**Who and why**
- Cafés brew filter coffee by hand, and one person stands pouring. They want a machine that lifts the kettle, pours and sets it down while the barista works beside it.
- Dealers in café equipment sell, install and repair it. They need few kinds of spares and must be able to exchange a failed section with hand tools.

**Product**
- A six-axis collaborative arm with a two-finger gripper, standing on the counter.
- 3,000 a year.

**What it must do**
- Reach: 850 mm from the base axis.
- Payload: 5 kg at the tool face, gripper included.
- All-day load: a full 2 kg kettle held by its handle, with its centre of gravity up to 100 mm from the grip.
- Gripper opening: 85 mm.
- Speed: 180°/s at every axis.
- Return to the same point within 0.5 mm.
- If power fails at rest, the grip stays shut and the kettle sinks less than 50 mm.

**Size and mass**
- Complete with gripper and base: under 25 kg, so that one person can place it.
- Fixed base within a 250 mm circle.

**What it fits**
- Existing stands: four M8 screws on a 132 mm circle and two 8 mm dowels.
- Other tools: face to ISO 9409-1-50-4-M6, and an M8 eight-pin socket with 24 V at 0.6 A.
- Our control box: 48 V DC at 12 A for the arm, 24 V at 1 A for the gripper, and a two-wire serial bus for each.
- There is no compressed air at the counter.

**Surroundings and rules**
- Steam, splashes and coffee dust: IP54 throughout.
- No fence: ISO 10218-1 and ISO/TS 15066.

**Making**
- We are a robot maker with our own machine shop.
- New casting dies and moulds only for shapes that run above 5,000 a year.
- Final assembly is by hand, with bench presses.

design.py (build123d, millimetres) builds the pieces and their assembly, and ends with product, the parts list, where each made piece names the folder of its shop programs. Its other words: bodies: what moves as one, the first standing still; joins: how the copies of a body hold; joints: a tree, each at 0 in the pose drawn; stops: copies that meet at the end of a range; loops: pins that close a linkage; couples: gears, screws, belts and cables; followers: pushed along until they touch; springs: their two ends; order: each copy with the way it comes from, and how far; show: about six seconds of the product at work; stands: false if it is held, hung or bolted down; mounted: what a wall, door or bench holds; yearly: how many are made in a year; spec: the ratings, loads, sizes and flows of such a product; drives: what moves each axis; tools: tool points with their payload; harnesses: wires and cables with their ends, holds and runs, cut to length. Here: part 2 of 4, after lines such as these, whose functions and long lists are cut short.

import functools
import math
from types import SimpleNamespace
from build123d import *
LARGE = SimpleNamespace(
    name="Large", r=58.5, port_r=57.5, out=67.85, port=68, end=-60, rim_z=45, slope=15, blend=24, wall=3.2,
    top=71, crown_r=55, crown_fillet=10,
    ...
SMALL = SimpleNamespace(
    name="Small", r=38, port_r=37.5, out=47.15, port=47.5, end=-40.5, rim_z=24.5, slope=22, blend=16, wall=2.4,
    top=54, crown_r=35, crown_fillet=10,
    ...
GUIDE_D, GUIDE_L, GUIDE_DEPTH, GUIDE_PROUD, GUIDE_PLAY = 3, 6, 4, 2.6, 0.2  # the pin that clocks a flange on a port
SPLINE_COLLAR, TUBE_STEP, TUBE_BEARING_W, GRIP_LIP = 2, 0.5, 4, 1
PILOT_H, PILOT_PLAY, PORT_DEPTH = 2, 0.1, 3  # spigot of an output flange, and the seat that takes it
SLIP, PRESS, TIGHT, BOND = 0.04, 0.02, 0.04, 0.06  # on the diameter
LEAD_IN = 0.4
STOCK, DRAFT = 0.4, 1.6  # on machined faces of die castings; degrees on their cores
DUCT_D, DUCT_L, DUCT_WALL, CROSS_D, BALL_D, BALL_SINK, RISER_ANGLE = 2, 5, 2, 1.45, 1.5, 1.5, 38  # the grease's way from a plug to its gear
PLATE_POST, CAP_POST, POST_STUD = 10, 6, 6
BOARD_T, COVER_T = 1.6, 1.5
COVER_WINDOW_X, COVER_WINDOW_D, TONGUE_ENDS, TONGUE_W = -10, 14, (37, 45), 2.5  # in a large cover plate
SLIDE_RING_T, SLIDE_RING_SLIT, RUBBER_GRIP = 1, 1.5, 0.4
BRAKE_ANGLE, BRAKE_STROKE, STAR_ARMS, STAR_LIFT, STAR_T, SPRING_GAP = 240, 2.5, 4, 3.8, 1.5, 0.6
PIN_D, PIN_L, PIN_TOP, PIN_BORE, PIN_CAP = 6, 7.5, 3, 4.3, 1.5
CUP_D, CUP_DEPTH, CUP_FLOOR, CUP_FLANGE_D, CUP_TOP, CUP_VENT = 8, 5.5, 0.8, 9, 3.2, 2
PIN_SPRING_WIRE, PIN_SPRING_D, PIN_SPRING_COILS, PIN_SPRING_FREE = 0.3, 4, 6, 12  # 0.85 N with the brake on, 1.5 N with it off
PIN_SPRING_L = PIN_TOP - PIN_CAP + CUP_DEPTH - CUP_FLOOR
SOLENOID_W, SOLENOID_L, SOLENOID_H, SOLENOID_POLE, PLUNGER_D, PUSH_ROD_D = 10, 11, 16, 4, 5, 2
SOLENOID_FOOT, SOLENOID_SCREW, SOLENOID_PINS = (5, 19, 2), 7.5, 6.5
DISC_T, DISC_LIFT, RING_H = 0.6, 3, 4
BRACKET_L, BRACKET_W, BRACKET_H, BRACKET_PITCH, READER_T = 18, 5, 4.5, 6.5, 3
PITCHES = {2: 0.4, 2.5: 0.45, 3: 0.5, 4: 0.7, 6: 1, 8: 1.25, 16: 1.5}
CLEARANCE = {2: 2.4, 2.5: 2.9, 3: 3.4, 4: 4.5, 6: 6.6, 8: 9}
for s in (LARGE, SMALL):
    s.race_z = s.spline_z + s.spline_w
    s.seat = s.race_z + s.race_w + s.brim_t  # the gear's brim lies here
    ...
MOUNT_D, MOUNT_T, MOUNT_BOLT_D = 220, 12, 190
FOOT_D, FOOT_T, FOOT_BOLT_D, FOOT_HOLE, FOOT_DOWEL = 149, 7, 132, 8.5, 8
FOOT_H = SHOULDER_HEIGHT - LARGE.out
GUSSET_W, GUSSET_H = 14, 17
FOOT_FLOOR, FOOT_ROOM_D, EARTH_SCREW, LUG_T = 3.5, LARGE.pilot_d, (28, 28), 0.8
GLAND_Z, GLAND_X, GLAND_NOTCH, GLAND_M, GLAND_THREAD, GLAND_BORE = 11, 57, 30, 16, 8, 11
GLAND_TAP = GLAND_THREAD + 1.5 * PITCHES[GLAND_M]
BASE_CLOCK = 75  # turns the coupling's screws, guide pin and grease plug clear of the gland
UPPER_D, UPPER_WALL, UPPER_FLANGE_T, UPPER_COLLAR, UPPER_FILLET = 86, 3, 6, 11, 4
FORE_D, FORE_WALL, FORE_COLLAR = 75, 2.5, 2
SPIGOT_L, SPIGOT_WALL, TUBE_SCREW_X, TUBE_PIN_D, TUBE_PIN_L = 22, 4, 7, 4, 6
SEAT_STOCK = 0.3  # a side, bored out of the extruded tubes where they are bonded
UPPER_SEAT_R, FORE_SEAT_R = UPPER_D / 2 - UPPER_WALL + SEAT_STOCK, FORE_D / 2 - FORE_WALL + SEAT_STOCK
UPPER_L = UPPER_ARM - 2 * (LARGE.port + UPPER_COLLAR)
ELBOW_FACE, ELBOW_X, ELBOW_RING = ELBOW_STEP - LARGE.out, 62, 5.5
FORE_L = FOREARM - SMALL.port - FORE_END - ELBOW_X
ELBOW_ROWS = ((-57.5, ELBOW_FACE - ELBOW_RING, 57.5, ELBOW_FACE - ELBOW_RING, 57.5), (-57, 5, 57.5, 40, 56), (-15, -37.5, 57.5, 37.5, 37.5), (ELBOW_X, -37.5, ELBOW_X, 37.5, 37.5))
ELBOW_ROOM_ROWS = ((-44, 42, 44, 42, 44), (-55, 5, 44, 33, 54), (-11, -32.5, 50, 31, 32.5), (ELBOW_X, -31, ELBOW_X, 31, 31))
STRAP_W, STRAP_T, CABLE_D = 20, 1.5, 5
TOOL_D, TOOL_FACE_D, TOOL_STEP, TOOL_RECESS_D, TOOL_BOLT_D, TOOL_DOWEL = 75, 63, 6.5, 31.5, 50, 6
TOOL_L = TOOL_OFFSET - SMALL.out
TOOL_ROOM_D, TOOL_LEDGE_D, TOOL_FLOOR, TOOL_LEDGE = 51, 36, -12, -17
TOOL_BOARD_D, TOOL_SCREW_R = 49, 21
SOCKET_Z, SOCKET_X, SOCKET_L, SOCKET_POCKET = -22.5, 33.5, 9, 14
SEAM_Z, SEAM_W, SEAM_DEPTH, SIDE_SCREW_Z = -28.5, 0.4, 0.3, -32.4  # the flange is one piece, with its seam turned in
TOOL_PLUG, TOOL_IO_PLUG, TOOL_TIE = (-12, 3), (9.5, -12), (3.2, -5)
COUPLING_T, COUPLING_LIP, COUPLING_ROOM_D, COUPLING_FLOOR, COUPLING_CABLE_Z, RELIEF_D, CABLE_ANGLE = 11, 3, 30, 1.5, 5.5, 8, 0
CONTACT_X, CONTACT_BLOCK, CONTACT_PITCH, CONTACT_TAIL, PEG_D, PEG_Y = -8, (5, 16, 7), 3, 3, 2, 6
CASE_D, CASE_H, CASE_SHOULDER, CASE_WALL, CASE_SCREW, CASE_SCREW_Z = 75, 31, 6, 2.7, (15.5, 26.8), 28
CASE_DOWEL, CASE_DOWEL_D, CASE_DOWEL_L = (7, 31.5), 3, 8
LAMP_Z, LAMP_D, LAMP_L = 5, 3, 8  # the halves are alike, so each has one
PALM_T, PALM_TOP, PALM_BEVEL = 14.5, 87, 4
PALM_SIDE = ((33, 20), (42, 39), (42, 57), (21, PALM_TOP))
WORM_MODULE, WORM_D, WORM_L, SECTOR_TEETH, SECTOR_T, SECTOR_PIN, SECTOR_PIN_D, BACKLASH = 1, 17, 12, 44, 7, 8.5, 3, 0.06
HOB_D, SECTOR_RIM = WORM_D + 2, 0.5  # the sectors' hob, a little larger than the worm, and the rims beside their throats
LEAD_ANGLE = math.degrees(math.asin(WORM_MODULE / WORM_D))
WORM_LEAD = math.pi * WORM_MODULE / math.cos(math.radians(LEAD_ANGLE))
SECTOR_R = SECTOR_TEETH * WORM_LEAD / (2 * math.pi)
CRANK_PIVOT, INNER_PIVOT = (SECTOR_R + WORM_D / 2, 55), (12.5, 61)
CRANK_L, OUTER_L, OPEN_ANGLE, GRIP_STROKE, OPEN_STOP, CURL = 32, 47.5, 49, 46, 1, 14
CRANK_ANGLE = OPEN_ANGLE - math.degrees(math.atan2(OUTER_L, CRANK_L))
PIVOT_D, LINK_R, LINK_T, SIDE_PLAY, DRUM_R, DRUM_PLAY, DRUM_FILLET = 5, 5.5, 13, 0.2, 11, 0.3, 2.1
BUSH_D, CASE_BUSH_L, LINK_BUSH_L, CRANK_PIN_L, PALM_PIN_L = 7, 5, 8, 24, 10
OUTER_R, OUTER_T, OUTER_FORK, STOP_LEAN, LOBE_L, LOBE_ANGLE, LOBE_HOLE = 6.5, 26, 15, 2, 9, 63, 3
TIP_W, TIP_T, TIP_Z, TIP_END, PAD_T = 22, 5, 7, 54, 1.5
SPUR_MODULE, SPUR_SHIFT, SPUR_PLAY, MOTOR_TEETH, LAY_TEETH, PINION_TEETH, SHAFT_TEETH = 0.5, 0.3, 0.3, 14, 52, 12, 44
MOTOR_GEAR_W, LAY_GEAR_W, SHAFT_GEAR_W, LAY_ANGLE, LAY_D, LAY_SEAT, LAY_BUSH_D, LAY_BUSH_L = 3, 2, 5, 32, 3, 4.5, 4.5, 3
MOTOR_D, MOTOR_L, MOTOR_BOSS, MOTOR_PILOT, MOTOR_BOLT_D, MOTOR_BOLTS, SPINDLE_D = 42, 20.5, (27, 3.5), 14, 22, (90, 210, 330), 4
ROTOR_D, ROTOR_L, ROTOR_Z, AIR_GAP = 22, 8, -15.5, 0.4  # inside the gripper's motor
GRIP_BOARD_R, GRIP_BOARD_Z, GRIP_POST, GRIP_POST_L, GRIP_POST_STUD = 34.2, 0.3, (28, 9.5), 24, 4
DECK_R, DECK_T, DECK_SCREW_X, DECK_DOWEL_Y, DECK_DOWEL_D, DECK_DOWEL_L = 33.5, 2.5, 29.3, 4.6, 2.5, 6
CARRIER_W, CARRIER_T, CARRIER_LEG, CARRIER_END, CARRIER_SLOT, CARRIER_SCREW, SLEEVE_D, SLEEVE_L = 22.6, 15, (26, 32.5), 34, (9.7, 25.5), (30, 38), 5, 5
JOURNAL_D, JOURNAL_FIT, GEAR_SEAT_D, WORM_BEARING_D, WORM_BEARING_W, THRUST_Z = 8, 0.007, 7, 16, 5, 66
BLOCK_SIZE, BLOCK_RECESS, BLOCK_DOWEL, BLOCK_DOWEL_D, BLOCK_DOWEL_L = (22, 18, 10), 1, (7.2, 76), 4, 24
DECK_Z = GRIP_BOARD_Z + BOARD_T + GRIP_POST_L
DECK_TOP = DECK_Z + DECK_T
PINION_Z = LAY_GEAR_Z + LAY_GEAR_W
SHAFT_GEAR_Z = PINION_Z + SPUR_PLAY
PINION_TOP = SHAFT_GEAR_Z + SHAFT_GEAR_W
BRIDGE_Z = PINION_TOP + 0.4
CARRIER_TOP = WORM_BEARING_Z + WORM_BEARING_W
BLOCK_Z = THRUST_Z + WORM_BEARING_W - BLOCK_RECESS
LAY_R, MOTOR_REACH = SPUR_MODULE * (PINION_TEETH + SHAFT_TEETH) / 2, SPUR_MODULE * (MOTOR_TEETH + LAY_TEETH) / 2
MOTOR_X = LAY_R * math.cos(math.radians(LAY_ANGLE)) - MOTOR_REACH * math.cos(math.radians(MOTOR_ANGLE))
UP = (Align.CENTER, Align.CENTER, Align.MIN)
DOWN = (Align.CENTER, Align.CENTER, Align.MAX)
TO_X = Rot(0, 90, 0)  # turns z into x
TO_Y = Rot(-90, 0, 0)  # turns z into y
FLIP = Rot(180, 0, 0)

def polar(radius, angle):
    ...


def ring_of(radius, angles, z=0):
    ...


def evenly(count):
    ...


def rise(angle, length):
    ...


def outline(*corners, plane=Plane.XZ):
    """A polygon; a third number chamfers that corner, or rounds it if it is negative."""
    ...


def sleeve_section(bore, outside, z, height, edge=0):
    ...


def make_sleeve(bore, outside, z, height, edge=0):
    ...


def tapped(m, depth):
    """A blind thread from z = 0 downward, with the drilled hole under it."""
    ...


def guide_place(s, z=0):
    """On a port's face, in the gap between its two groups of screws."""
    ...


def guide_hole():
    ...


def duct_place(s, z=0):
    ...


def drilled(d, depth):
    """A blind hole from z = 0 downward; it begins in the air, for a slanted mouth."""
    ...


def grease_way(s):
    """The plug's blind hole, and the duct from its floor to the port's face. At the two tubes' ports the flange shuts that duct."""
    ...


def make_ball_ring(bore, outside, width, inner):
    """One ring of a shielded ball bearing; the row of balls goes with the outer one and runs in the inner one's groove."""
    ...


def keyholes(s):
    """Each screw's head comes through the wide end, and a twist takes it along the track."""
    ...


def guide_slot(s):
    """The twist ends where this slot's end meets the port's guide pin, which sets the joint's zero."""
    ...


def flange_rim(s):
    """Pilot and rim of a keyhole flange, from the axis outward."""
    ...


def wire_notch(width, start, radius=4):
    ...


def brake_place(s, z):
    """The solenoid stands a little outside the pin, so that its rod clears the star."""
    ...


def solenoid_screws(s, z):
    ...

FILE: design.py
def brake_guide_section():
    bore, r, flange_r, floor = PIN_D / 2, (CUP_D + TIGHT) / 2, CUP_FLANGE_D / 2, CUP_FLOOR - CUP_DEPTH
    return outline((CUP_VENT / 2, -CUP_DEPTH), (r, -CUP_DEPTH, 0.3), (r, 0), (flange_r, 0), (flange_r, CUP_TOP, 0.2), (bore, CUP_TOP, 0.2), (bore, floor), (CUP_VENT / 2, floor))


def make_brake_guide():
    """A steel cup that holds the pin up to just under the star."""
    with BuildPart() as cup:
        revolve(brake_guide_section(), Axis.Z)
    return cup.part


def brake_pin_section():
    r, foot, roof = (PIN_D - SLIP) / 2, PIN_TOP - PIN_L, PIN_TOP - PIN_CAP
    return outline((PIN_BORE / 2, foot), (r, foot, 0.3), (r, PIN_TOP), (0, PIN_TOP), (0, roof), (PIN_BORE / 2, roof))


def make_brake_pin():
    """Hollow for its spring; its top edge is square, so that the star can't knock it down."""
    with BuildPart() as pin:
        revolve(brake_pin_section(), Axis.Z)
    return pin.part


def make_pin_spring():
    return make_sleeve(PIN_SPRING_D - 2 * PIN_SPRING_WIRE, PIN_SPRING_D, 0, PIN_SPRING_L)


def make_solenoid_frame():
    """Its foot is screwed to the board, and its coil's two pins stand outside the frame."""
    with BuildPart() as frame:
        Box(SOLENOID_W, SOLENOID_L, SOLENOID_H, align=UP)
        with Locations((0, 0, SOLENOID_H / 2)):
            Box(SOLENOID_W, SOLENOID_L - 2, SOLENOID_H - 2, mode=Mode.SUBTRACT)
            Cylinder(SOLENOID_L / 2 - 1.2, SOLENOID_H - 2)  # coil
        Box(*SOLENOID_FOOT, align=UP)
        with Locations((SOLENOID_PINS - 1.5, 0, 2.5)):
            Box(5, 4, 1.5, align=UP)  # the bobbin's lug
        with Locations((SOLENOID_PINS, 1), (SOLENOID_PINS, -1)):
            Cylinder(0.3, 3, align=UP)  # cut off at the board's face
        with Locations((0, 0, SOLENOID_POLE)):
            Cylinder(PLUNGER_D / 2 + 0.05, SOLENOID_H, align=UP, mode=Mode.SUBTRACT)
        Hole(PUSH_ROD_D / 2 + 0.05)
        with Locations((0, SOLENOID_SCREW), (0, -SOLENOID_SCREW)):
            Hole(1)
    return frame.part


def make_solenoid_plunger():
    """Drawn pulled down, as it is under power: its rod only rests on the pin. A finger on its head frees the joint."""
    r, rod, clip, head = PLUNGER_D / 2, PUSH_ROD_D / 2, -BRAKE_STROKE, SOLENOID_H + 3
    tip = PIN_TOP - PLATE_POST - BOARD_T
    with BuildPart() as plunger:
        revolve(outline((0, tip), (rod, tip, 0.3), (rod, clip - 0.6), (rod + 1, clip - 0.6), (rod + 1, clip), (rod, clip), (rod, SOLENOID_POLE), (r, SOLENOID_POLE),
                        (r, head), (r + 1, head), (r + 1, head + 1.2, 0.3), (0, head + 1.2)), Axis.Z)
    return plunger.part


def encoder_hub_section(s):
    """It slips onto the shaft and is bonded against its end; the wire tube's bearing sits in its top."""
    bore, r, neck, seat, top = s.journal_d / 2, s.hub_d / 2, (s.disc_bore - PRESS) / 2, (s.tube_bearing_d - PRESS / 2) / 2, s.tube_bearing_z + TUBE_BEARING_W
    return outline((bore, s.hub_z, 0.3), (r, s.hub_z, 0.3), (r, s.disc_z), (neck, s.disc_z), (neck, top, 0.2), (seat, top, 0.3), (seat, s.tube_bearing_z),
                   (seat - 0.8, s.tube_bearing_z), (seat - 0.8, s.shaft_top), (bore, s.shaft_top))


def make_encoder_hub(s):
    with BuildPart() as hub:
        revolve(encoder_hub_section(s), Axis.Z)
    return hub.part


def make_encoder_disc(s):
    return make_sleeve(s.disc_bore + PRESS, 2 * s.disc_r, s.disc_z, DISC_T)


def make_encoder_ring(s):
    """Its hub rests on the bearing's inner ring. What run-out is left is mapped against the motor's encoder when the joint is tested."""
    bore, hub, r, foot, top = s.tube_d / 2, s.tube_d / 2 + 0.8, s.hub_d / 2, s.tube_bearing_z + TUBE_BEARING_W, s.ring_z + RING_H
    with BuildPart() as ring:
        revolve(outline((bore, foot), (hub, foot), (hub, s.ring_z), (r, s.ring_z, 0.2), (r, top, 0.2), (bore, top, 0.2)), Axis.Z)
    return ring.part


def make_encoder_bracket():
    with BuildPart() as bracket:
        Box(BRACKET_W, BRACKET_L, BRACKET_H, align=UP)
        with GridLocations(0, BRACKET_PITCH, 1, 3):
            Hole(1.25)
    return bracket.part


def make_reader(nose, tail, leg):
    """An encoder's reading head: its nose looks along -x, and its row of pins goes down to the board."""
    with BuildPart() as reader:
        with BuildSketch():
            add(outline((-nose, -3), (-3, -BRACKET_L / 2), (3, -BRACKET_L / 2), (tail + 0.6, -4), (tail + 0.6, 4), (3, BRACKET_L / 2), (-3, BRACKET_L / 2), (-nose, 3), plane=Plane.XY))
            with GridLocations(0, 2 * BRACKET_PITCH, 1, 2):
                Circle(CLEARANCE[2.5] / 2, mode=Mode.SUBTRACT)
        extrude(amount=READER_T)
        with Locations((tail, 0, 0)):
            Box(1.2, 7.6, leg, align=DOWN)
    return reader.part


def make_joint_board(s):
    with BuildPart() as board:
        with BuildSketch() as sketch:
            Circle(s.board_r)
            x, y, width = s.board_notch
            add(Pos(0, y) * wire_notch(width, x, 2), mode=Mode.SUBTRACT)  # for the motor's leads
            with Locations(s.grip):  # the wires from the port are laid in from the rim
                Circle(s.grip_hole / 2, mode=Mode.SUBTRACT)
                Rectangle(s.grip_d, s.grip_slot, align=(Align.MIN, Align.CENTER), mode=Mode.SUBTRACT)
            Circle(s.disc_r + 0.5, mode=Mode.SUBTRACT)  # it lifts off over the encoder disc
            with Locations(*ring_of(s.post_r, s.post_angles)):
                Circle(1.6, mode=Mode.SUBTRACT)
            with Locations(brake_place(s, 0)):
                Circle(PLUNGER_D / 2, mode=Mode.SUBTRACT)
            with Locations(*solenoid_screws(s, 0)):
                Circle(1.1, mode=Mode.SUBTRACT)
            with Locations(polar(s.reader_r, s.reader_angle)):
                Circle(1.35, mode=Mode.SUBTRACT)
        extrude(amount=BOARD_T)
    return board.part


def tongue_slot():
    """A U round a tongue, which points along +x."""
    (start, end), wide = TONGUE_ENDS, TONGUE_W + 2 * COVER_T
    with BuildSketch() as sketch:
        with BuildLine():
            FilletPolyline((start, wide / 2), (end, wide / 2), (end, -wide / 2), (start, -wide / 2), radius=wide / 2 - 0.25)
            FilletPolyline((start, TONGUE_W / 2), (end - COVER_T, TONGUE_W / 2), (end - COVER_T, -TONGUE_W / 2), (start, -TONGUE_W / 2), radius=TONGUE_W / 2 - 0.25)
            for side in (1, -1):
                Line((start, side * TONGUE_W / 2), (start, side * wide / 2))
        make_face()
        fillet(sketch.vertices().group_by(Axis.X)[0], 0.5)
    return sketch.sketch


def cover_window(s):
    """The wires are laid from it into the grip's hole."""
    with BuildSketch() as sketch:
        Circle(s.grip_hole / 2)
        with Locations((COVER_WINDOW_X, 0)):
            Circle(COVER_WINDOW_D / 2)
        fillet([v for v in sketch.vertices() if abs(v.Y) > 1e-3], 1.5)
    return sketch.sketch


def make_cover_plate(s):
    """It shields the board, and is cut back for the plugs, the readers and the brake's plunger."""
    with BuildPart() as plate:
        with BuildSketch() as sketch:
            Polygon(*[polar(s.post_r, a) for a in s.post_angles], align=None)
            offset(amount=4.1)
            if s is LARGE:
                with Locations((s.post_r + 5, 0)):
                    Circle(s.post_r - 18, mode=Mode.SUBTRACT)
                with Locations(polar(s.reader_r + 12, s.reader_angle)):
                    RectangleRounded(34, BRACKET_L + 6, 4, mode=Mode.SUBTRACT)
                with Locations(brake_place(s, 0)):
                    Circle(PLUNGER_D, mode=Mode.SUBTRACT)
                with Locations(*ring_of(0, s.post_angles[1:3])):
                    add(tongue_slot(), mode=Mode.SUBTRACT)
                add(cover_window(s), mode=Mode.SUBTRACT)
            else:
                with Locations(*ring_of(s.post_r + 3, (0, s.reader_angle, BRAKE_ANGLE))):
                    Circle(s.post_r - 8, mode=Mode.SUBTRACT)
                Circle(s.grip_hole / 2, mode=Mode.SUBTRACT)
            with Locations(*ring_of(s.post_r, s.post_angles)):
                Circle(CLEARANCE[3] / 2, mode=Mode.SUBTRACT)
        extrude(amount=COVER_T)
    return plate.part


# ================================================================ base
FOOT_BOLTS, FOOT_DOWELS = evenly(4), (60, 300)  # the cable leaves along +x
FOOT_PORT = Pos(0, 0, FOOT_H) * Rot(0, 0, BASE_CLOCK)  # the face that the base joint is coupled to
GLAND = Pos(GLAND_X, 0, GLAND_Z) * TO_X


def make_mounting_plate():
    with BuildPart() as plate:
        revolve(mounting_plate_section(), Axis.Z)
        with Locations(*ring_of(FOOT_BOLT_D / 2, FOOT_BOLTS, MOUNT_T)):
            Hole(4)
        with Locations(*ring_of(FOOT_BOLT_D / 2, FOOT_DOWELS, MOUNT_T)):
            Hole((FOOT_DOWEL - PRESS) / 2)
        with Locations(*ring_of(MOUNT_BOLT_D / 2, (0, 120, 240), MOUNT_T)):  # to the counter
            CounterSinkHole(CLEARANCE[6] / 2, 6.75, counter_sink_angle=90)
    return plate.part


def mounting_plate_section():
    return outline((0, 0), (MOUNT_D / 2, 0, 0.5), (MOUNT_D / 2, MOUNT_T, 0.5), (0, MOUNT_T))


def base_plate_section():
    s = LARGE
    return outline((0, 0), (FOOT_D / 2, 0, 0.5), (FOOT_D / 2, FOOT_T), (s.port_r + 1, GUSSET_H), (s.port_r + 1, GUSSET_H + 1), (s.port_r, GUSSET_H + 2), (s.port_r, FOOT_H, 0.3),
                   (FOOT_ROOM_D / 2, FOOT_H, LEAD_IN), (FOOT_ROOM_D / 2, FOOT_FLOOR, -1), (0, FOOT_FLOOR))


def foot_tracks():
    """The foot is flat all round, but for a gusset over each dowel."""
    width, gap = 20, math.degrees(math.asin((GUSSET_W / 2 + 6) / (LARGE.port_r + 11)))
    spans = ((FOOT_DOWELS[0] + gap, FOOT_DOWELS[1] - gap), (FOOT_DOWELS[1] + gap, FOOT_DOWELS[0] + 360 - gap))
    return LARGE.port_r + 1 + width / 2, width, spans


def make_base_plate():
    radius, width, spans = foot_tracks()
    with BuildPart() as base:
        revolve(base_plate_section(), Axis.Z)
        with BuildSketch(Plane.XY.offset(FOOT_T)):
            for start, end in spans:
                with BuildLine(mode=Mode.PRIVATE) as track:
                    CenterArc((0, 0), radius, start, end - start)
                SlotArc(track.wire(), width)
        extrude(amount=FOOT_H, mode=Mode.SUBTRACT)
        extrude(wire_notch(GLAND_NOTCH, GLAND_X, 5), FOOT_H, mode=Mode.SUBTRACT)
        with Locations(GLAND):  # the thread stops short of the room; its core hole comes out over the floor and under the pilot
            Cylinder(GLAND_M / 2, GLAND_TAP, align=DOWN, mode=Mode.SUBTRACT)
            Cylinder((GLAND_M - PITCHES[GLAND_M]) / 2, GLAND_X - FOOT_ROOM_D / 2 + 2, align=DOWN, mode=Mode.SUBTRACT)
        with Locations(*ring_of(FOOT_BOLT_D / 2, FOOT_BOLTS, FOOT_T)):
            Hole(FOOT_HOLE / 2)
        with Locations(*ring_of(FOOT_BOLT_D / 2, FOOT_DOWELS)):
            Cylinder((FOOT_DOWEL + PRESS) / 2, 5.5, align=UP, mode=Mode.SUBTRACT)
        with Locations(FOOT_PORT):
            with Locations(*ring_of(LARGE.bolt_d / 2, LARGE.port_angles)):
                add(tapped(LARGE.m, LARGE.thread_depth), mode=Mode.SUBTRACT)
            with Locations(guide_place(LARGE)):
                guide_hole()
            add(grease_way(LARGE), mode=Mode.SUBTRACT)
        with Locations((*EARTH_SCREW, FOOT_FLOOR)):
            Hole(1.5)
    return base.part


# ================================================================ upper arm and forearm
def tube_section(d, seat_r, length):
    bore, depth = seat_r - SEAT_STOCK, SPIGOT_L + 1
    return outline((seat_r, 0, 0.3), (d / 2, 0, 0.3), (d / 2, length, 0.3), (seat_r, length, 0.3), (seat_r, length - depth), (bore, length - depth - 1), (bore, depth + 1), (seat_r, depth))


def upper_tube_section():
    return tube_section(UPPER_D, UPPER_SEAT_R, UPPER_L)


def tube_pins(z):
    """Two pins across each bond of the upper tube set the elbow's axis parallel to the shoulder's."""
    return [Pos(0, 0, z) * Rot(0, 0, angle) * Pos(UPPER_D / 2, 0, 0) * TO_X for angle in (90, 270)]


def make_upper_tube():
    with BuildPart() as tube:
        revolve(upper_tube_section(), Axis.Z)
        with Locations(*tube_pins(SPIGOT_L / 2), *tube_pins(UPPER_L - SPIGOT_L / 2)):
            Hole((TUBE_PIN_D + SLIP) / 2, UPPER_WALL + 1)
    return tube.part


def upper_flange_section():
    s, spigot, top = LARGE, UPPER_SEAT_R - BOND, UPPER_COLLAR + SPIGOT_L
    pilot_r, bore = (s.pilot_d - PILOT_PLAY) / 2, UPPER_D / 2 - UPPER_WALL - SPIGOT_WALL
    return outline((bore, -PILOT_H, 1), (pilot_r, -PILOT_H, LEAD_IN), (pilot_r, 0), (s.port_r, 0, 0.3), (s.port_r, UPPER_FLANGE_T, -1.5), (UPPER_D / 2, UPPER_FLANGE_T, -UPPER_FILLET),
                   (UPPER_D / 2, UPPER_COLLAR), (spigot, UPPER_COLLAR), (spigot, top, 0.8), (bore, top, 1))


def make_upper_flange():
    with BuildPart() as flange:
        revolve(upper_flange_section(), Axis.Z)
        with Locations(*ring_of(LARGE.bolt_d / 2, LARGE.port_angles, UPPER_FLANGE_T)):
            CounterBoreHole(CLEARANCE[4] / 2, 3.8, 2)
        with Locations(Pos(-LARGE.port_r, 0, UPPER_FLANGE_T / 2 - 0.4) * TO_X):  # the angle mark, on the cap's side
            Cylinder(1.25, 3, align=UP, mode=Mode.SUBTRACT)
        with Locations(guide_place(LARGE)):
            Cylinder((GUIDE_D + BOND) / 2, GUIDE_DEPTH, align=UP, mode=Mode.SUBTRACT)
        with Locations(*tube_pins(UPPER_COLLAR + SPIGOT_L / 2)):
            Hole((TUBE_PIN_D - PRESS) / 2, UPPER_WALL + SPIGOT_WALL + 1)
    return flange.part


def elbow_bend(rows):
    """A bend that narrows as it turns; its elliptic sections are steered by the rows."""
    patches, weights = [], [[1, math.sqrt(0.5), 1]] * len(rows)
    for side in (1, -1):
        for k in (0, 2):  # the back, then the crotch
            grid = [[Vector(row[k], 0, row[k + 1]), Vector(row[k], side * row[4], row[k + 1]), Vector((row[0] + row[2]) / 2, side * row[4], (row[1] + row[3]) / 2)] for row in rows]
            patches.append(Face.make_bezier_surface(grid, weights))
    rims = Wire.combine([edge for patch in patches for edge in patch.edges() if abs((edge @ 0).Y - (edge @ 1).Y) > 25])
    return Solid(Shell([*patches, *map(Face, rims)])).fix()


def elbow_outside(stock=0):
    spigot = FORE_SEAT_R - BOND + stock
    with BuildPart() as elbow:
        add(elbow_bend(ELBOW_ROWS))
        with Locations((0, 0, ELBOW_FACE - ELBOW_RING - 0.5)):
            Cylinder(LARGE.port_r + 0.1, ELBOW_RING + 0.5 + stock, align=UP)
        with Locations(Pos(ELBOW_X - 1, 0, 0) * TO_X):
            Cylinder(spigot, SPIGOT_L + 1 + stock, align=UP)
    return elbow.part


def elbow_room(past=1):
    with BuildPart() as room:
        add(elbow_bend(ELBOW_ROOM_ROWS))
        with Locations((0, 0, ELBOW_ROOM_ROWS[0][1] - 0.5)):
            Cylinder(ELBOW_ROOM_ROWS[0][4] + 0.3, ELBOW_FACE - ELBOW_ROOM_ROWS[0][1] + 0.5 + past, align=UP)
        with Locations(Pos(ELBOW_X - 0.5, 0, 0) * TO_X):
            Cylinder(ELBOW_ROOM_ROWS[-1][4] - 0.3, SPIGOT_L + 0.5 + past, align=UP)
    return room.part


def tube_screws(z):
    """Two screws across a forearm tube, which lies along z."""
    return [Pos(0, 0, z) * Rot(0, 0, angle) * Pos(FORE_D / 2 - 0.2, 0, 0) * TO_X for angle in (0, 180)]


def make_elbow_fitting():
    with BuildPart() as elbow:
        add(elbow_outside())
        add(elbow_room(), mode=Mode.SUBTRACT)
        with Locations((0, 0, ELBOW_FACE)):
            Cylinder(LARGE.pilot_d / 2, PORT_DEPTH, align=DOWN, mode=Mode.SUBTRACT)
            with Locations(*ring_of(LARGE.bolt_d / 2, LARGE.port_angles)):
                add(tapped(LARGE.m, LARGE.thread_depth), mode=Mode.SUBTRACT)
            with Locations(guide_place(LARGE)):
                guide_hole()
            add(grease_way(LARGE), mode=Mode.SUBTRACT)
        with Locations(*[Pos(ELBOW_X, 0, 0) * TO_X * place for place in tube_screws(TUBE_SCREW_X)]):
            Cylinder(1.5, 8, align=DOWN, mode=Mode.SUBTRACT)
    return elbow.part


def forearm_tube_section():
    return tube_section(FORE_D, FORE_SEAT_R, FORE_L)


def make_forearm_tube():
    with BuildPart() as tube:
        revolve(forearm_tube_section(), Axis.Z)
        with Locations(*tube_screws(TUBE_SCREW_X), *tube_screws(FORE_L - TUBE_SCREW_X)):
            CounterSinkHole(CLEARANCE[3] / 2, 3.36, 4, 90)
    return tube.part


def forearm_flange_section():
    """It ends like a wrist's output, so that wrist 1 couples to it with the same screws and seals; its collar is as wide as a housing's end, for the band's lip."""
    s, spigot, collar = SMALL, FORE_SEAT_R - BOND, SMALL.end + FORE_COLLAR
    bore = s.pilot_d / 2 - 4
    return outline((bore, -s.out - PILOT_H, 1), *flange_rim(s), (s.pilot_d / 2, s.end), (s.r, s.end), (s.r, collar, 0.3), (spigot, collar), (spigot, collar + SPIGOT_L, 0.8),
                   (spigot - SPIGOT_WALL, collar + SPIGOT_L, 0.5), (spigot - SPIGOT_WALL, collar + 2, -1), (bore, collar + 2, 1))


def make_forearm_flange():
    with BuildPart() as flange:
        revolve(forearm_flange_section(), Axis.Z)
        for openings in (keyholes(SMALL), guide_slot(SMALL)):
            extrude(Pos(0, 0, -SMALL.out) * openings, SMALL.flange_t, dir=(0, 0, 1), mode=Mode.SUBTRACT)
        with Locations(*tube_screws(SMALL.end + FORE_COLLAR + TUBE_SCREW_X)):
            Cylinder(1.5, 8, align=DOWN, mode=Mode.SUBTRACT)
    return flange.part


def make_strap(tube_d):
    """A hook-and-loop band round a tube and the cable, which lies at +x."""
    with BuildPart() as strap:
        with BuildSketch() as sketch:
            for grow, mode in ((STRAP_T, Mode.ADD), (0, Mode.SUBTRACT)):
                r, small, reach = tube_d / 2 + grow, CABLE_D / 2 + grow, (tube_d + CABLE_D) / 2
                lean = math.degrees(math.acos((r - small) / reach))
                x, y = polar(small, lean)
                with BuildLine():
                    ThreePointArc(polar(r, lean), (-r, 0), polar(r, -lean))
                    Line(polar(r, -lean), (reach + x, -y))
                    ThreePointArc((reach + x, -y), (reach + small, 0), (reach + x, y))
                    Line((reach + x, y), polar(r, lean))
                make_face(mode=mode)
        extrude(amount=STRAP_W / 2, both=True)
    return strap.part


# ================================================================ tool flange: z = 0 is the tool face, the socket looks along +x
def tool_flange_section():
    back, pilot_r = -TOOL_L, SMALL.pilot_d / 2
    return outline((0, -TOOL_STEP), (TOOL_RECESS_D / 2, -TOOL_STEP), (TOOL_RECESS_D / 2, 0, 0.5), ((TOOL_FACE_D - PRESS) / 2, 0, 0.8), ((TOOL_FACE_D - PRESS) / 2, -TOOL_STEP), (TOOL_D / 2, -TOOL_STEP, 2),
                   (TOOL_D / 2, back, 0.3), (pilot_r, back, LEAD_IN), (pilot_r, back + PORT_DEPTH), (TOOL_ROOM_D / 2, back + PORT_DEPTH), (TOOL_ROOM_D / 2, TOOL_LEDGE),
                   (TOOL_LEDGE_D / 2, TOOL_LEDGE), (TOOL_LEDGE_D / 2, TOOL_FLOOR), (0, TOOL_FLOOR))


TOOL_PORT = Rot(0, 0, 180) * Pos(0, 0, -TOOL_L) * FLIP  # the face that wrist 3 is coupled to
SIDE_SCREW, SIDE_DUCT = Pos(TOOL_D / 2 - 0.3, 0, SIDE_SCREW_Z) * TO_X, TOOL_L + SIDE_SCREW_Z + 0.5


def make_tool_flange():
    with BuildPart() as flange:
        revolve(tool_flange_section(), Axis.Z)
        revolve(sleeve_section(TOOL_D - 2 * SEAM_DEPTH, TOOL_D, SEAM_Z, SEAM_W), Axis.Z, mode=Mode.SUBTRACT)
        with Locations(TOOL_PORT * guide_place(SMALL)):
            guide_hole()
        with Locations(TOOL_PORT * duct_place(SMALL)):
            add(drilled(DUCT_D, SIDE_DUCT), mode=Mode.SUBTRACT)
        with Locations(SIDE_SCREW):  # it is the grease plug of wrist 3
            Cylinder(2.4, 1, align=UP, mode=Mode.SUBTRACT)
            add(tapped(2.5, 6), mode=Mode.SUBTRACT)
        with Locations(*ring_of(TOOL_BOLT_D / 2, evenly(4))):
            add(tapped(6, 8), mode=Mode.SUBTRACT)
        with Locations((TOOL_BOLT_D / 2, 0)):
            Hole(TOOL_DOWEL / 2, TOOL_STEP)
        with Locations(*[place * FLIP for place in ring_of(SMALL.bolt_d / 2, SMALL.port_angles, -TOOL_L)]):
            add(tapped(SMALL.m, SMALL.thread_depth), mode=Mode.SUBTRACT)
        with Locations(*[place * FLIP for place in ring_of(TOOL_SCREW_R, (90, 270), TOOL_LEDGE)]):
            add(tapped(2.5, 5), mode=Mode.SUBTRACT)
        with BuildSketch(Plane.YZ.offset(SOCKET_X)):
            with Locations((0, SOCKET_Z)):
                RectangleRounded(SOCKET_POCKET, SOCKET_POCKET, 3.5)
        extrude(amount=5, mode=Mode.SUBTRACT)
        with Locations(Pos(SOCKET_X, 0, SOCKET_Z) * TO_X):
            Cylinder(4, 10, align=DOWN, mode=Mode.SUBTRACT)
    return flange.part


def make_tool_socket():
    """M8 socket with eight pins, IEC 61076-2-104; its leads are potted in at the back."""
    with BuildPart() as socket:
        revolve(outline((0, -SOCKET_L), (4, -SOCKET_L, 0.5), (4, 0), (5, 0), (5, 1.5, 0.3), (4, 1.5), (4, 9.5, 0.4), (2.9, 9.5), (2.9, 4), (0, 4)), Axis.Z)
        with Locations((0, 0, 4), *ring_of(1.9, evenly(7), 4)):
            Cylinder(0.3, 4.5, align=UP)
    return socket.part


def make_tool_board():
    with BuildPart() as board:
        with BuildSketch():
            Circle(TOOL_BOARD_D / 2)
            with Locations(*ring_of(TOOL_SCREW_R, (90, 270))):
                Circle(1.35, mode=Mode.SUBTRACT)
            with Locations(TOOL_TIE, (-TOOL_TIE[0], TOOL_TIE[1])):  # for the tie round the wrist's wires
                Circle(1.4, mode=Mode.SUBTRACT)
        extrude(amount=BOARD_T)
    return board.part

# ================================================================ gripper
def coupling_section():
    lip = (TOOL_FACE_D + SLIP) / 2
    return outline((0, 0), (lip, 0), (lip, -COUPLING_LIP, LEAD_IN), (CASE_D / 2, -COUPLING_LIP, 0.5), (CASE_D / 2, COUPLING_T, 0.3), (COUPLING_ROOM_D / 2, COUPLING_T, 0.5),
                   (COUPLING_ROOM_D / 2, COUPLING_FLOOR), (0, COUPLING_FLOOR))


def case_screws(z):
    return [Pos(a * CASE_SCREW[0], b * CASE_SCREW[1], z) for b in (1, -1) for a in (1, -1)]


def opposite(x, y, z):
    return [Pos(x, y, z), Pos(-x, -y, z)]


def contact_pins(z, x=CONTACT_X):
    return [Pos(x, (k - 1.5) * CONTACT_PITCH, z) for k in range(4)]


def make_coupling():
    with BuildPart() as coupling:
        revolve(coupling_section(), Axis.Z)
        with Locations(*ring_of(TOOL_BOLT_D / 2, evenly(4), COUPLING_T)):
            CounterBoreHole(CLEARANCE[6] / 2, 5.5, COUPLING_T - 4)
        with Locations((0, TOOL_BOLT_D / 2, COUPLING_T)):
            Hole((TOOL_DOWEL - PRESS) / 2)
        with Locations(*case_screws(COUPLING_T)):
            add(tapped(4, 8), mode=Mode.SUBTRACT)
        with Locations(*opposite(*GRIP_POST, COUPLING_T)):  # for the heads of the board's screws
            Hole(2.75, 2.5)
        with Locations(*opposite(*CASE_DOWEL, COUPLING_T)):
            Hole((CASE_DOWEL_D - PRESS) / 2, CASE_DOWEL_L / 2 + 0.5)
        with Locations((CONTACT_X, PEG_Y, COUPLING_FLOOR), (CONTACT_X, -PEG_Y, COUPLING_FLOOR)):
            Hole(PEG_D / 2, COUPLING_FLOOR)
        with Locations(Rot(0, 0, CABLE_ANGLE) * Pos(0, 0, COUPLING_CABLE_Z) * TO_X):
            Cylinder(RELIEF_D / 2, CASE_D, align=UP, mode=Mode.SUBTRACT)
    return coupling.part


def make_strain_relief():
    r = (RELIEF_D + RUBBER_GRIP) / 2
    with BuildPart() as relief:
        revolve(outline((CABLE_D / 2, -9), (r, -9, 0.5), (r, 0), (r + 0.5, 0), (r, 2), (CABLE_D / 2, 2, 0.5)), Axis.Z)
    return relief.part


def make_contact_block():
    """Four sprung pins feed the gripper, which so comes off its coupling closed; they are drawn pressed in, as the board holds them."""
    with BuildPart() as block:
        Box(*CONTACT_BLOCK, align=UP)
        with Locations((0, PEG_Y), (0, -PEG_Y)):
            Cylinder((PEG_D + 2 * TIGHT) / 2, COUPLING_FLOOR - 0.2, align=DOWN)
        with Locations(*contact_pins(0, 0)):
            Cylinder(0.5, COUPLING_T + GRIP_BOARD_Z - COUPLING_FLOOR, align=UP)
        with Locations(*[place * TO_X for place in contact_pins(COUPLING_CABLE_Z - COUPLING_FLOOR, CONTACT_BLOCK[0] / 2)]):
            Cylinder(0.6, CONTACT_TAIL, align=UP)
    return block.part


def palm_section(inset, y):
    """The palm's outline, taken in by inset."""
    side = [(*PALM_SIDE[0],), *[(x, z, -9) for x, z in PALM_SIDE[1:]]]
    face = outline(*side, *[(-x, *rest) for x, *rest in reversed(side)], plane=Plane.XY)
    with BuildSketch(Plane.XZ.offset(-y)) as sketch:
        add(face)
        if inset:
            offset(amount=-inset, kind=Kind.INTERSECTION)
    return sketch.sketch


def case_outside():
    """One half, as cast: it lies at +y."""
    r, lean = CASE_D / 2, rise(DRAFT, PALM_T)
    with BuildPart() as case:
        revolve(outline((0, -STOCK - 0.6), (r, -STOCK), (r, CASE_H, -CASE_SHOULDER), (0, CASE_H + 9)), Axis.Z)
        split(bisect_by=Plane.XZ, keep=Keep.BOTTOM)
        loft([palm_section(0, 0), palm_section(lean, PALM_T - PALM_BEVEL), palm_section(PALM_BEVEL, PALM_T)], ruled=True)
    return case.part


def both_sides(x, z, y):
    """In a case half, with z toward its open side."""
    return [Pos(side * x, y, z) * Rot(90, 0, 0) for side in (1, -1)]


WINDOW_Y = LINK_T / 2 + SIDE_PLAY
CRANK_BORE, BLOCK_BORE = CRANK_PIN_L / 2 + 0.3 - WINDOW_Y, (BLOCK_DOWEL_L - BLOCK_SIZE[1]) / 2 + 0.6


def case_room():
    r, depth, lean, (dx, dy) = CASE_D / 2 - CASE_WALL, PALM_T - CASE_WALL, rise(2 * DRAFT, PALM_T), CASE_DOWEL
    with BuildPart() as room:
        revolve(outline((0, -3), (r, -2), (r, CASE_H - 1.6, -CASE_SHOULDER + 2), (0, CASE_H + 6.75)), Axis.Z)
        split(bisect_by=Plane.XZ, keep=Keep.BOTTOM)
        for side in (1, -1):  # pillars for the screws to the coupling
            x, y = side * CASE_SCREW[0], CASE_SCREW[1]
            extrude(outline((x - 4.7, y - 4.8, -3), (x + 4.7, y - 4.8, -3), (x + 5.5, r + 1), (x - 5.5, r + 1), plane=Plane.XY.offset(-4)), CASE_H + 12, dir=(0, 0, 1), mode=Mode.SUBTRACT)
        with BuildSketch(Plane.XZ.offset(2.8 - dy)):  # the dowel's boss
            with Locations((dx + 2, 1)):
                RectangleRounded(9.6, 10, 1.5)
        extrude(amount=-8, taper=-2 * DRAFT, mode=Mode.SUBTRACT)
        loft([palm_section(CASE_WALL - 0.3, 0), palm_section(CASE_WALL - 0.3 + lean, depth - 2), palm_section(PALM_BEVEL + 1.2, depth)], ruled=True)
        for place, y, radius in ((CRANK_PIVOT, WINDOW_Y - STOCK, 5.6), (INNER_PIVOT, PALM_T - CASE_BUSH_L - 0.5, 5.2), (CARRIER_SCREW, CARRIER_T / 2 - STOCK, 4.2), (BLOCK_DOWEL, BLOCK_SIZE[1] / 2 - STOCK, 3.8)):
            with Locations(*both_sides(*place, y)):
                Cone(radius + rise(2 * DRAFT, PALM_T - y), radius, PALM_T - y, align=DOWN, mode=Mode.SUBTRACT)
    return room.part


def crank_window():
    """The crank's drum fills it, and its lower edge stops the crank just past open."""
    low, high = [Rot(0, 0, CRANK_ANGLE + angle) for angle in (-OPEN_STOP, GRIP_STROKE + 1)]
    corners = [tuple((turn * Pos(x, y)).position)[:2] for turn, x, y in ((low, 0, -LINK_R), (low, 2 * DRUM_R, -LINK_R), (high, 2 * DRUM_R, LINK_R), (high, 0, LINK_R))]
    with BuildSketch() as sketch:
        Circle(DRUM_R + DRUM_PLAY)
        add(outline(corners[0], (*corners[1], -3.5), (*corners[2], -3.5), corners[3], plane=Plane.XY))
        fillet([v for v in sketch.vertices() if abs(math.hypot(v.X, v.Y) - DRUM_R - DRUM_PLAY) < 1e-3], DRUM_FILLET)
    return Plane.XZ * Pos(*CRANK_PIVOT) * sketch.sketch


def crank_windows():
    return crank_window(), Rot(0, 0, 180) * crank_window()


LAMP = Pos(0, CASE_D / 2, LAMP_Z) * TO_Y


def make_case_half():
    with BuildPart() as case:
        add(case_outside())
        add(case_room(), mode=Mode.SUBTRACT)
        split(bisect_by=Plane.XY)
        for window in crank_windows():
            extrude(window, WINDOW_Y, dir=(0, 1, 0), mode=Mode.SUBTRACT)
        with Locations(*both_sides(*INNER_PIVOT, 0)):
            Hole(BUSH_D / 2, PALM_T + 1)
        with Locations(*both_sides(*CRANK_PIVOT, WINDOW_Y)):  # seats for the crank's bushes, the carrier and the thrust block
            Hole(BUSH_D / 2, CRANK_BORE)
        with Locations(*both_sides(*CARRIER_SCREW, CARRIER_T / 2)):
            Cylinder(4.5, 1, align=UP, mode=Mode.SUBTRACT)
            CounterBoreHole(CLEARANCE[3] / 2, (SLEEVE_D + PRESS) / 2, SLEEVE_L / 2 + 0.3, PALM_T)
        with Locations(*both_sides(*BLOCK_DOWEL, BLOCK_SIZE[1] / 2)):
            Cylinder(4.5, 1, align=UP, mode=Mode.SUBTRACT)
            Hole((BLOCK_DOWEL_D + PRESS) / 2, BLOCK_BORE)
        with Locations(*both_sides(*CARRIER_SCREW, PALM_T - 2)):
            Cylinder(3, 3, align=DOWN, mode=Mode.SUBTRACT)
        with Locations(*case_screws(CASE_SCREW_Z)[:2]):
            Cylinder(CLEARANCE[4] / 2, CASE_SCREW_Z, align=DOWN, mode=Mode.SUBTRACT)
            Cylinder(3.8, 8, align=UP, mode=Mode.SUBTRACT)
        with Locations(CASE_DOWEL):
            Cylinder((CASE_DOWEL_D + SLIP) / 2, CASE_DOWEL_L / 2 + 0.5, align=UP, mode=Mode.SUBTRACT)
        with Locations(LAMP):
            Hole(LAMP_D / 2, CASE_WALL + 1)
    return case.part


def make_light_pipe():
    """Its inner end is cut aslant over the board's lamp."""
    with BuildPart() as pipe:
        revolve(outline((0, -LAMP_L), ((LAMP_D + 2 * TIGHT) / 2, -LAMP_L), ((LAMP_D + 2 * TIGHT) / 2, 0.3, -0.6), (0, 0.3)), Axis.Z)
        split(bisect_by=Plane(Location((0, 0, LAMP_D / 2 - LAMP_L + 0.3), (-45, 0, 0))), keep=Keep.TOP)
    return pipe.part


def make_pad(length, width):
    with BuildPart() as pad:
        with BuildSketch():
            RectangleRounded(length, width, 3)
        extrude(amount=PAD_T)
    return pad.part


LAY_AXIS = Pos(*polar(LAY_R, LAY_ANGLE))
MOTOR_AXIS = Pos(MOTOR_X, 0)


def deck_screws(z):
    return opposite(DECK_SCREW_X, 0, z)


def deck_dowels(z):
    return opposite(DECK_SCREW_X, -DECK_DOWEL_Y, z)


def carrier_plan():
    """Wide at the worm's bearing, and narrow at the ends, where the case halves take it between them."""
    wide, narrow = CARRIER_W / 2, CARRIER_T / 2
    quarter = [(17, wide, -2), (21, narrow, -3.2), (CARRIER_END, narrow, 0.5)]
    half = [*quarter, *[(x, -y, size) for x, y, size in reversed(quarter)]]
    return outline(*half, *[(-x, -y, size) for x, y, size in half], plane=Plane.XY)


def carrier_slots():
    with BuildSketch() as sketch:
        with Locations(*opposite(sum(CARRIER_SLOT) / 2, 0, 0)):
            RectangleRounded(CARRIER_SLOT[1] - CARRIER_SLOT[0], SECTOR_T + 0.6, 2.1)
    return sketch.sketch


CARRIER_KNEE = CARRIER_SCREW[1] - 4.5


def make_carrier():
    """A bridge over the spur gears, with a slot for each sector; the deck is screwed under its legs."""
    with BuildPart() as carrier:
        extrude(Pos(0, 0, DECK_TOP) * carrier_plan(), CARRIER_TOP - DECK_TOP, dir=(0, 0, 1))
        with Locations((0, 0, BRIDGE_Z)):
            Box(2 * CARRIER_LEG[0], CASE_D, CASE_H, align=DOWN, mode=Mode.SUBTRACT)
        with Locations(*opposite(CARRIER_LEG[1] + 2, 0, CARRIER_KNEE)):
            Box(4, CASE_D, CASE_H, align=DOWN, mode=Mode.SUBTRACT)
        extrude(carrier_slots(), CARRIER_TOP, mode=Mode.SUBTRACT)
        with Locations((0, 0, CARRIER_TOP)):
            CounterBoreHole(WORM_BEARING_D / 2 - 1.5, (WORM_BEARING_D - PRESS / 2) / 2, WORM_BEARING_W)
        with Locations(LAY_AXIS):
            Hole(LAY_BUSH_D / 2)
        with Locations(*both_sides(*CARRIER_SCREW, -CARRIER_T / 2), *[Rot(0, 0, 180) * place for place in both_sides(*CARRIER_SCREW, -CARRIER_T / 2)]):
            CounterBoreHole(1.5, (SLEEVE_D - PRESS) / 2, SLEEVE_L / 2 + 0.5, CARRIER_T / 2)
        with Locations(*[place * FLIP for place in deck_screws(DECK_TOP)]):
            add(tapped(3, 6.2), mode=Mode.SUBTRACT)
        with Locations(*deck_dowels(DECK_TOP)):
            Cylinder((DECK_DOWEL_D - PRESS) / 2, DECK_DOWEL_L - DECK_T + 0.8, align=UP, mode=Mode.SUBTRACT)
    return carrier.part


def make_dowel_sleeve():
    return make_sleeve(3.3, SLEEVE_D, 0, SLEEVE_L, 0.2)


def round_the_pillars(radius):
    """A disc in the case's round base, notched so that the halves close over it."""
    with BuildSketch() as sketch:
        Circle(radius)
        with GridLocations(2 * CASE_SCREW[0], 2 * (CASE_SCREW[1] + 4.7), 2, 2):
            RectangleRounded(12, 20, 3.3, mode=Mode.SUBTRACT)
    return sketch.sketch


def motor_screws(z):
    return [MOTOR_AXIS * place for place in ring_of(MOTOR_BOLT_D / 2, MOTOR_BOLTS, z)]


def make_deck():
    """The motor and the board hang under it."""
    with BuildPart() as deck:
        extrude(round_the_pillars(DECK_R), DECK_T)
        with Locations(MOTOR_AXIS):
            Hole(MOTOR_PILOT / 2)
        with Locations(*motor_screws(DECK_T)):
            CounterSinkHole(CLEARANCE[3] / 2, 3.36, counter_sink_angle=90)
        for places, d in (([LAY_AXIS], LAY_BUSH_D), (deck_screws(0), CLEARANCE[3]), (deck_dowels(0), DECK_DOWEL_D + PRESS), (opposite(*GRIP_POST, 0), 2.5)):
            with Locations(*places):
                Hole(d / 2)
    return deck.part


def make_gripper_motor():
    """The flange and the shut can, with the wound stator and the Hall sensors; its face is z = 0."""
    bore, pilot, boss, low, gap = SPINDLE_D / 2 + 0.03, (MOTOR_PILOT - SLIP) / 2, MOTOR_BOSS[0] / 2, -MOTOR_BOSS[1], ROTOR_D / 2 + AIR_GAP
    floor, roof = ROTOR_Z - AIR_GAP, ROTOR_Z + ROTOR_L + AIR_GAP
    with BuildPart() as motor:
        revolve(outline((bore, 1.5), (pilot, 1.5, 0.3), (pilot, 0), (boss, 0), (boss, low), (MOTOR_D / 2, low, 0.3), (MOTOR_D / 2, -MOTOR_L, 1), (bore, -MOTOR_L),
                        (bore, floor), (gap, floor), (gap, roof), (bore, roof)), Axis.Z)
        with Locations(*ring_of(MOTOR_BOLT_D / 2, MOTOR_BOLTS)):
            Cylinder(1.5, 4.5, align=DOWN, mode=Mode.SUBTRACT)
    return motor.part


def make_motor_spindle():
    """The shaft with its light inner rotor; its far end lies open, to be backed up when the gear is pressed on."""
    r, shaft, roof, top = ROTOR_D / 2, SPINDLE_D / 2, ROTOR_Z + ROTOR_L, PINION_Z - DECK_Z
    with BuildPart() as spindle:
        revolve(outline((0, -MOTOR_L), (shaft, -MOTOR_L), (shaft, ROTOR_Z), (r, ROTOR_Z), (r, roof), (shaft, roof), (shaft, top, 0.3), (0, top)), Axis.Z)
    return spindle.part


def tooth_gap(module, teeth, helix=0, shift=0, rim=0):
    """The gap between two involute teeth, about +x."""
    pitch = module * teeth / 2 / math.cos(math.radians(helix))
    pressure = math.atan(math.tan(math.radians(20)) / math.cos(math.radians(helix)))
    base, root, past = pitch * math.cos(pressure), pitch + (shift - 1.25) * module, pitch + (shift + 1.05) * module + rim
    involute = lambda r: math.tan(a := math.acos(min(base / r, 1))) - a
    half = lambda r: math.degrees((math.pi / 2 - 2 * shift * math.tan(pressure)) / teeth + BACKLASH / (2 * pitch) - involute(pitch) + involute(r))
    flank = [(r, half(r)) for r in (max(root, base) + (past - max(root, base)) * k / 4 for k in range(5))]
    with BuildSketch() as gap:
        with BuildLine():
            for side in (1, -1):
                Spline(*[polar(r, side * angle) for r, angle in flank])
            foot = [polar(root, flank[0][1]), polar(root, -flank[0][1])]
            Polyline(*([polar(*flank[0]), *foot, polar(flank[0][0], -flank[0][1])] if base > root else foot))
            Polyline(polar(*flank[-1]), (past + 0.2 * module, 0), polar(past, -flank[-1][1]))
        make_face()
    return gap.sketch


def gear(teeth, shift, width, bore=0):
    return SimpleNamespace(teeth=teeth, shift=shift, width=width, bore=bore, tip=SPUR_MODULE * (teeth / 2 + 1 + shift))


MOTOR_GEAR, LAY_GEAR = gear(MOTOR_TEETH, SPUR_SHIFT, MOTOR_GEAR_W, SPINDLE_D - 0.015), gear(LAY_TEETH, -SPUR_SHIFT, LAY_GEAR_W, LAY_SEAT)
PINION, SHAFT_GEAR = gear(PINION_TEETH, SPUR_SHIFT, PINION_TOP - PINION_Z), gear(SHAFT_TEETH, -SPUR_SHIFT, SHAFT_GEAR_W, GEAR_SEAT_D)


def tooth_gaps(g):
    """A tooth looks along +x."""
    with BuildSketch() as sketch:
        with PolarLocations(0, g.teeth, 180 / g.teeth):
            add(tooth_gap(SPUR_MODULE, g.teeth, shift=g.shift))
    return sketch.sketch


def spur_section(g):
    return outline((g.bore / 2, 0), (g.tip, 0), (g.tip, g.width), (g.bore / 2, g.width, 0.2))


def make_spur_gear(g):
    with BuildPart() as wheel:
        revolve(spur_section(g), Axis.Z)
        extrude(tooth_gaps(g), g.width, dir=(0, 0, 1), mode=Mode.SUBTRACT)
    return wheel.part


def layshaft_section():
    """The pinion begins at z = 0."""
    journal, seat, foot, top = (LAY_D - PRESS) / 2, (LAY_SEAT + PRESS) / 2, DECK_TOP - LAY_BUSH_L - PINION_Z, BRIDGE_Z + LAY_BUSH_L - PINION_Z
    return outline((0, foot), (journal, foot, 0.3), (journal, -LAY_GEAR_W), (seat, -LAY_GEAR_W, 0.2), (seat, 0), (PINION.tip, 0), (PINION.tip, PINION.width), (journal, PINION.width), (journal, top, 0.3), (0, top))


def make_layshaft():
    with BuildPart() as shaft:
        revolve(layshaft_section(), Axis.Z)
        extrude(tooth_gaps(PINION), PINION.width, dir=(0, 0, 1), mode=Mode.SUBTRACT)
    return shaft.part


WORM_ROOT, WORM_TIP, WORM_ENDS = WORM_D / 2 - 1.25 * WORM_MODULE, WORM_D / 2 + WORM_MODULE, (CRANK_PIVOT[1] - WORM_L / 2, CRANK_PIVOT[1] + WORM_L / 2)
WORM_GAP = WORM_LEAD / 2 + 2 * BACKLASH - 2 * rise(20, 1.25 * WORM_MODULE)  # the groove's width at its root
BLOCK_BUSH_Z = BLOCK_Z + BLOCK_RECESS + 0.5


def worm_shaft_section():
    seat, journal, collar, end, (low, high) = (GEAR_SEAT_D + PRESS) / 2, (JOURNAL_D + JOURNAL_FIT) / 2, (JOURNAL_D - PRESS) / 2, (PIVOT_D - PRESS) / 2, WORM_ENDS
    step, top = THRUST_Z + WORM_BEARING_W - 0.5, BLOCK_BUSH_Z + CASE_BUSH_L + 0.5
    return outline((0, SHAFT_GEAR_Z), (seat, SHAFT_GEAR_Z, 0.3), (seat, PINION_TOP), (journal, PINION_TOP, 0.2), (journal, CARRIER_TOP), (5, CARRIER_TOP), (5, low, -0.8), (WORM_TIP, low),
                   (WORM_TIP, high), (5.5, high, -0.8), (5.5, THRUST_Z), (collar, THRUST_Z), (collar, step, 0.3), (end, step), (end, top, 0.3), (0, top))


def make_worm_shaft():
    """The worm is right-handed, hardened and polished; its flanks aren't ground"""
    depth = 2.25 * WORM_MODULE + 0.3
    flare = WORM_GAP / 2 + rise(20, depth)
    groove = outline((WORM_ROOT, -WORM_GAP / 2), (WORM_ROOT + depth, -flare), (WORM_ROOT + depth, flare), (WORM_ROOT, WORM_GAP / 2))
    turn = Solid.sweep(groove, Wire([Edge.make_helix(WORM_LEAD, WORM_LEAD, WORM_D / 2)]), is_frenet=True)
    with BuildPart() as shaft:
        revolve(worm_shaft_section(), Axis.Z)
        for k in range(-3, 3):
            with Locations((0, 0, CRANK_PIVOT[1] + k * WORM_LEAD)):
                add(turn, mode=Mode.SUBTRACT)
    return shaft.part


def make_worm_bearing(inner):
    return make_ball_ring(JOURNAL_D, WORM_BEARING_D, WORM_BEARING_W, inner)


def make_thrust_washer(on_shaft):
    """One washer of a thrust ball bearing; the balls go with the shaft's, and run in the groove of the other."""
    bore, r, t, ball = JOURNAL_D / 2, WORM_BEARING_D / 2, 1.6, 1.15
    with BuildPart() as washer:
        with BuildSketch(Plane.XZ):
            with Locations(((bore + r) / 2, t / 2 if on_shaft else WORM_BEARING_W - t / 2)):
                Rectangle(r - bore - (0 if on_shaft else 0.1), t)
            with Locations(((bore + r) / 2, WORM_BEARING_W / 2)):
                Circle(ball + (0 if on_shaft else 0.02), mode=Mode.ADD if on_shaft else Mode.SUBTRACT)
        revolve(axis=Axis.Z)
    return washer.part


def block_section():
    with BuildSketch() as sketch:
        RectangleRounded(BLOCK_SIZE[0], BLOCK_SIZE[1] - SLIP, 1)
    return sketch.sketch


def make_thrust_block():
    """It takes the worm's thrust in a grip, and two dowels pass that to both halves of the case."""
    with BuildPart() as block:
        extrude(block_section(), BLOCK_SIZE[2])
        with Locations(FLIP):
            CounterBoreHole(BUSH_D / 2, WORM_BEARING_D / 2 + 0.05, BLOCK_RECESS)
        with Locations(*both_sides(BLOCK_DOWEL[0], BLOCK_DOWEL[1] - BLOCK_Z, 0)):
            Hole((BLOCK_DOWEL_D - PRESS) / 2)
    return block.part


def sector_gaps(left):
    """The worm's thread stands half a lead higher on its far side, and so do the right sector's teeth."""
    return [180 + (k + (0 if left else -0.5)) * 360 / SECTOR_TEETH for k in range(-7, 3)]


def sag(d, z):
    """How far a circle of diameter d falls back, at z beside the sector's middle."""
    return d / 2 - math.sqrt(d * d / 4 - z * z)


def sector_blank_section():
    """Its rim is hollowed to follow the worm."""
    throat, r, bore, middle = SECTOR_R + WORM_MODULE, WORM_D / 2 - WORM_MODULE, (PIVOT_D - PRESS) / 2, SECTOR_T / 2
    rim, half = throat + SECTOR_RIM, math.sqrt(r * r - (r - SECTOR_RIM) ** 2)
    with BuildSketch() as sketch:
        with BuildLine():
            Polyline((rim, middle - half), (rim, 0), (bore, 0), (bore, SECTOR_T), (rim, SECTOR_T), (rim, middle + half))
            ThreePointArc((rim, middle + half), (throat, middle), (rim, middle - half))
        make_face()
    return Plane.XZ * sketch.face()


def sector_section(left):
    """About the crank's pivot, turned as the open finger has it; its hub is part of the crank's drum."""
    tip, start, end = SECTOR_R + WORM_MODULE + SECTOR_RIM + 1, sector_gaps(left)[0], sector_gaps(left)[-1]
    with BuildSketch() as sketch:
        with BuildLine():
            CenterArc((0, 0), tip, start, end - start)
            Polyline(polar(tip, end), (0, 0), polar(tip, start))
        make_face()
        Circle(DRUM_R)
        fillet([v for v in sketch.vertices() if v.X < 0 and math.hypot(v.X, v.Y) < tip - 1], 3.2)
    return sketch.sketch


@functools.cache
def throated_gap():
    """What the hob leaves when it is fed straight in: a gap that is deepest in the middle, and leans with the worm's lead."""
    with BuildPart() as gap:
        for z in ((k / 4 - 0.5) * (SECTOR_T + 0.2) for k in range(5)):
            with BuildSketch(Location((0, 0, z), (0, 0, math.degrees(rise(LEAD_ANGLE, z) / SECTOR_R)))):
                add(tooth_gap(WORM_MODULE, SECTOR_TEETH, LEAD_ANGLE, sag(HOB_D, z) / WORM_MODULE, SECTOR_RIM))
        loft()
    return gap.part


def make_sector(left):
    """Part of a throated bronze wheel: its gaps wrap round the worm, so that the flanks meet along lines, at about 360 MPa under the peak torque."""
    with BuildPart() as sector:
        revolve(sector_blank_section(), Axis.Z)
        extrude(sector_section(left), SECTOR_T, dir=(0, 0, 1), mode=Mode.INTERSECT)
        with Locations(*ring_of(0, sector_gaps(left), SECTOR_T / 2)):
            add(throated_gap(), mode=Mode.SUBTRACT)
        with Locations(polar(SECTOR_PIN, CRANK_ANGLE)):
            Hole((SECTOR_PIN_D - PRESS) / 2)
    return sector.part


# Links lie along x from their first pivot, with the pivots along z.
def link_section(length, radius):
    with BuildSketch() as sketch:
        with Locations((length / 2, 0)):
            SlotCenterToCenter(length, 2 * radius)
    return sketch.sketch


LOBE = polar(LOBE_L, LOBE_ANGLE)
STOP_EDGE = LOBE[1] + math.sqrt(OUTER_R**2 - (LINK_R - LOBE[0]) ** 2)  # where the outer link's lobe meets the crank's side


def crank_section():
    """A drum at the pivot shuts the case's window; a nose at the end meets the outer link's fork when the finger has curled."""
    reach, (nx, ny) = LINK_R * math.cos(math.radians(STOP_LEAN)) + STOP_EDGE * math.sin(math.radians(STOP_LEAN)) - SLIP, polar(1, 90 + STOP_LEAN - CURL)
    nose = outline((0, 0), polar(LINK_R, -11), (OUTER_R, (reach - OUTER_R * nx) / ny, -0.8), ((reach - LINK_R * ny) / nx, LINK_R), (0, LINK_R), plane=Plane.XY)
    with BuildSketch() as sketch:
        add(link_section(CRANK_L, LINK_R))
        add(Pos(CRANK_L, 0) * nose)
        Circle(DRUM_R)
        fillet([v for v in sketch.vertices() if abs(math.hypot(v.X, v.Y) - DRUM_R) < 1e-3], DRUM_FILLET)
    return sketch.sketch


def make_crank():
    with BuildPart() as crank:
        extrude(crank_section(), LINK_T / 2, both=True)
        Box(2 * DRUM_R + 0.4, 3 * DRUM_R, SECTOR_T + 0.1, mode=Mode.SUBTRACT)
        Hole((PIVOT_D - PRESS) / 2)
        with Locations((SECTOR_PIN, 0)):
            Hole((SECTOR_PIN_D - PRESS) / 2)
        with Locations((CRANK_L, 0)):
            Hole(BUSH_D / 2)
    return crank.part


def outer_link_section():
    with BuildSketch() as sketch:
        add(link_section(OUTER_L, OUTER_R))
        add(Rot(0, 0, LOBE_ANGLE) * link_section(LOBE_L, OUTER_R))
        fillet(sketch.vertices().sort_by_distance((LOBE[0] + OUTER_R, OUTER_R, 0))[0], 4.2)
    return sketch.sketch


def make_outer_link():
    """The floor of its lower fork leans, and its inner edge is the stop that keeps the finger parallel."""
    with BuildPart() as link:
        extrude(outer_link_section(), OUTER_T / 2, both=True)
        with Locations(Pos(LINK_R, STOP_EDGE, 0) * Rot(0, 0, STOP_LEAN)):
            Box(20, 2 * OUTER_L, LINK_T + 2 * SIDE_PLAY, align=(Align.MAX, Align.CENTER, Align.CENTER), mode=Mode.SUBTRACT)
        with Locations((OUTER_L - OUTER_FORK + 4, 0, 0)):
            Box(20, 3 * OUTER_R, LINK_T + 2 * SIDE_PLAY, align=(Align.MIN, Align.CENTER, Align.CENTER), mode=Mode.SUBTRACT)
        with Locations((0, 0), (OUTER_L, 0)):
            Hole((PIVOT_D - PRESS) / 2)
        with Locations(Pos(*LOBE, OUTER_T / 2), Pos(*LOBE, -OUTER_T / 2) * FLIP):
            Hole(LOBE_HOLE / 2, 4)
    return link.part
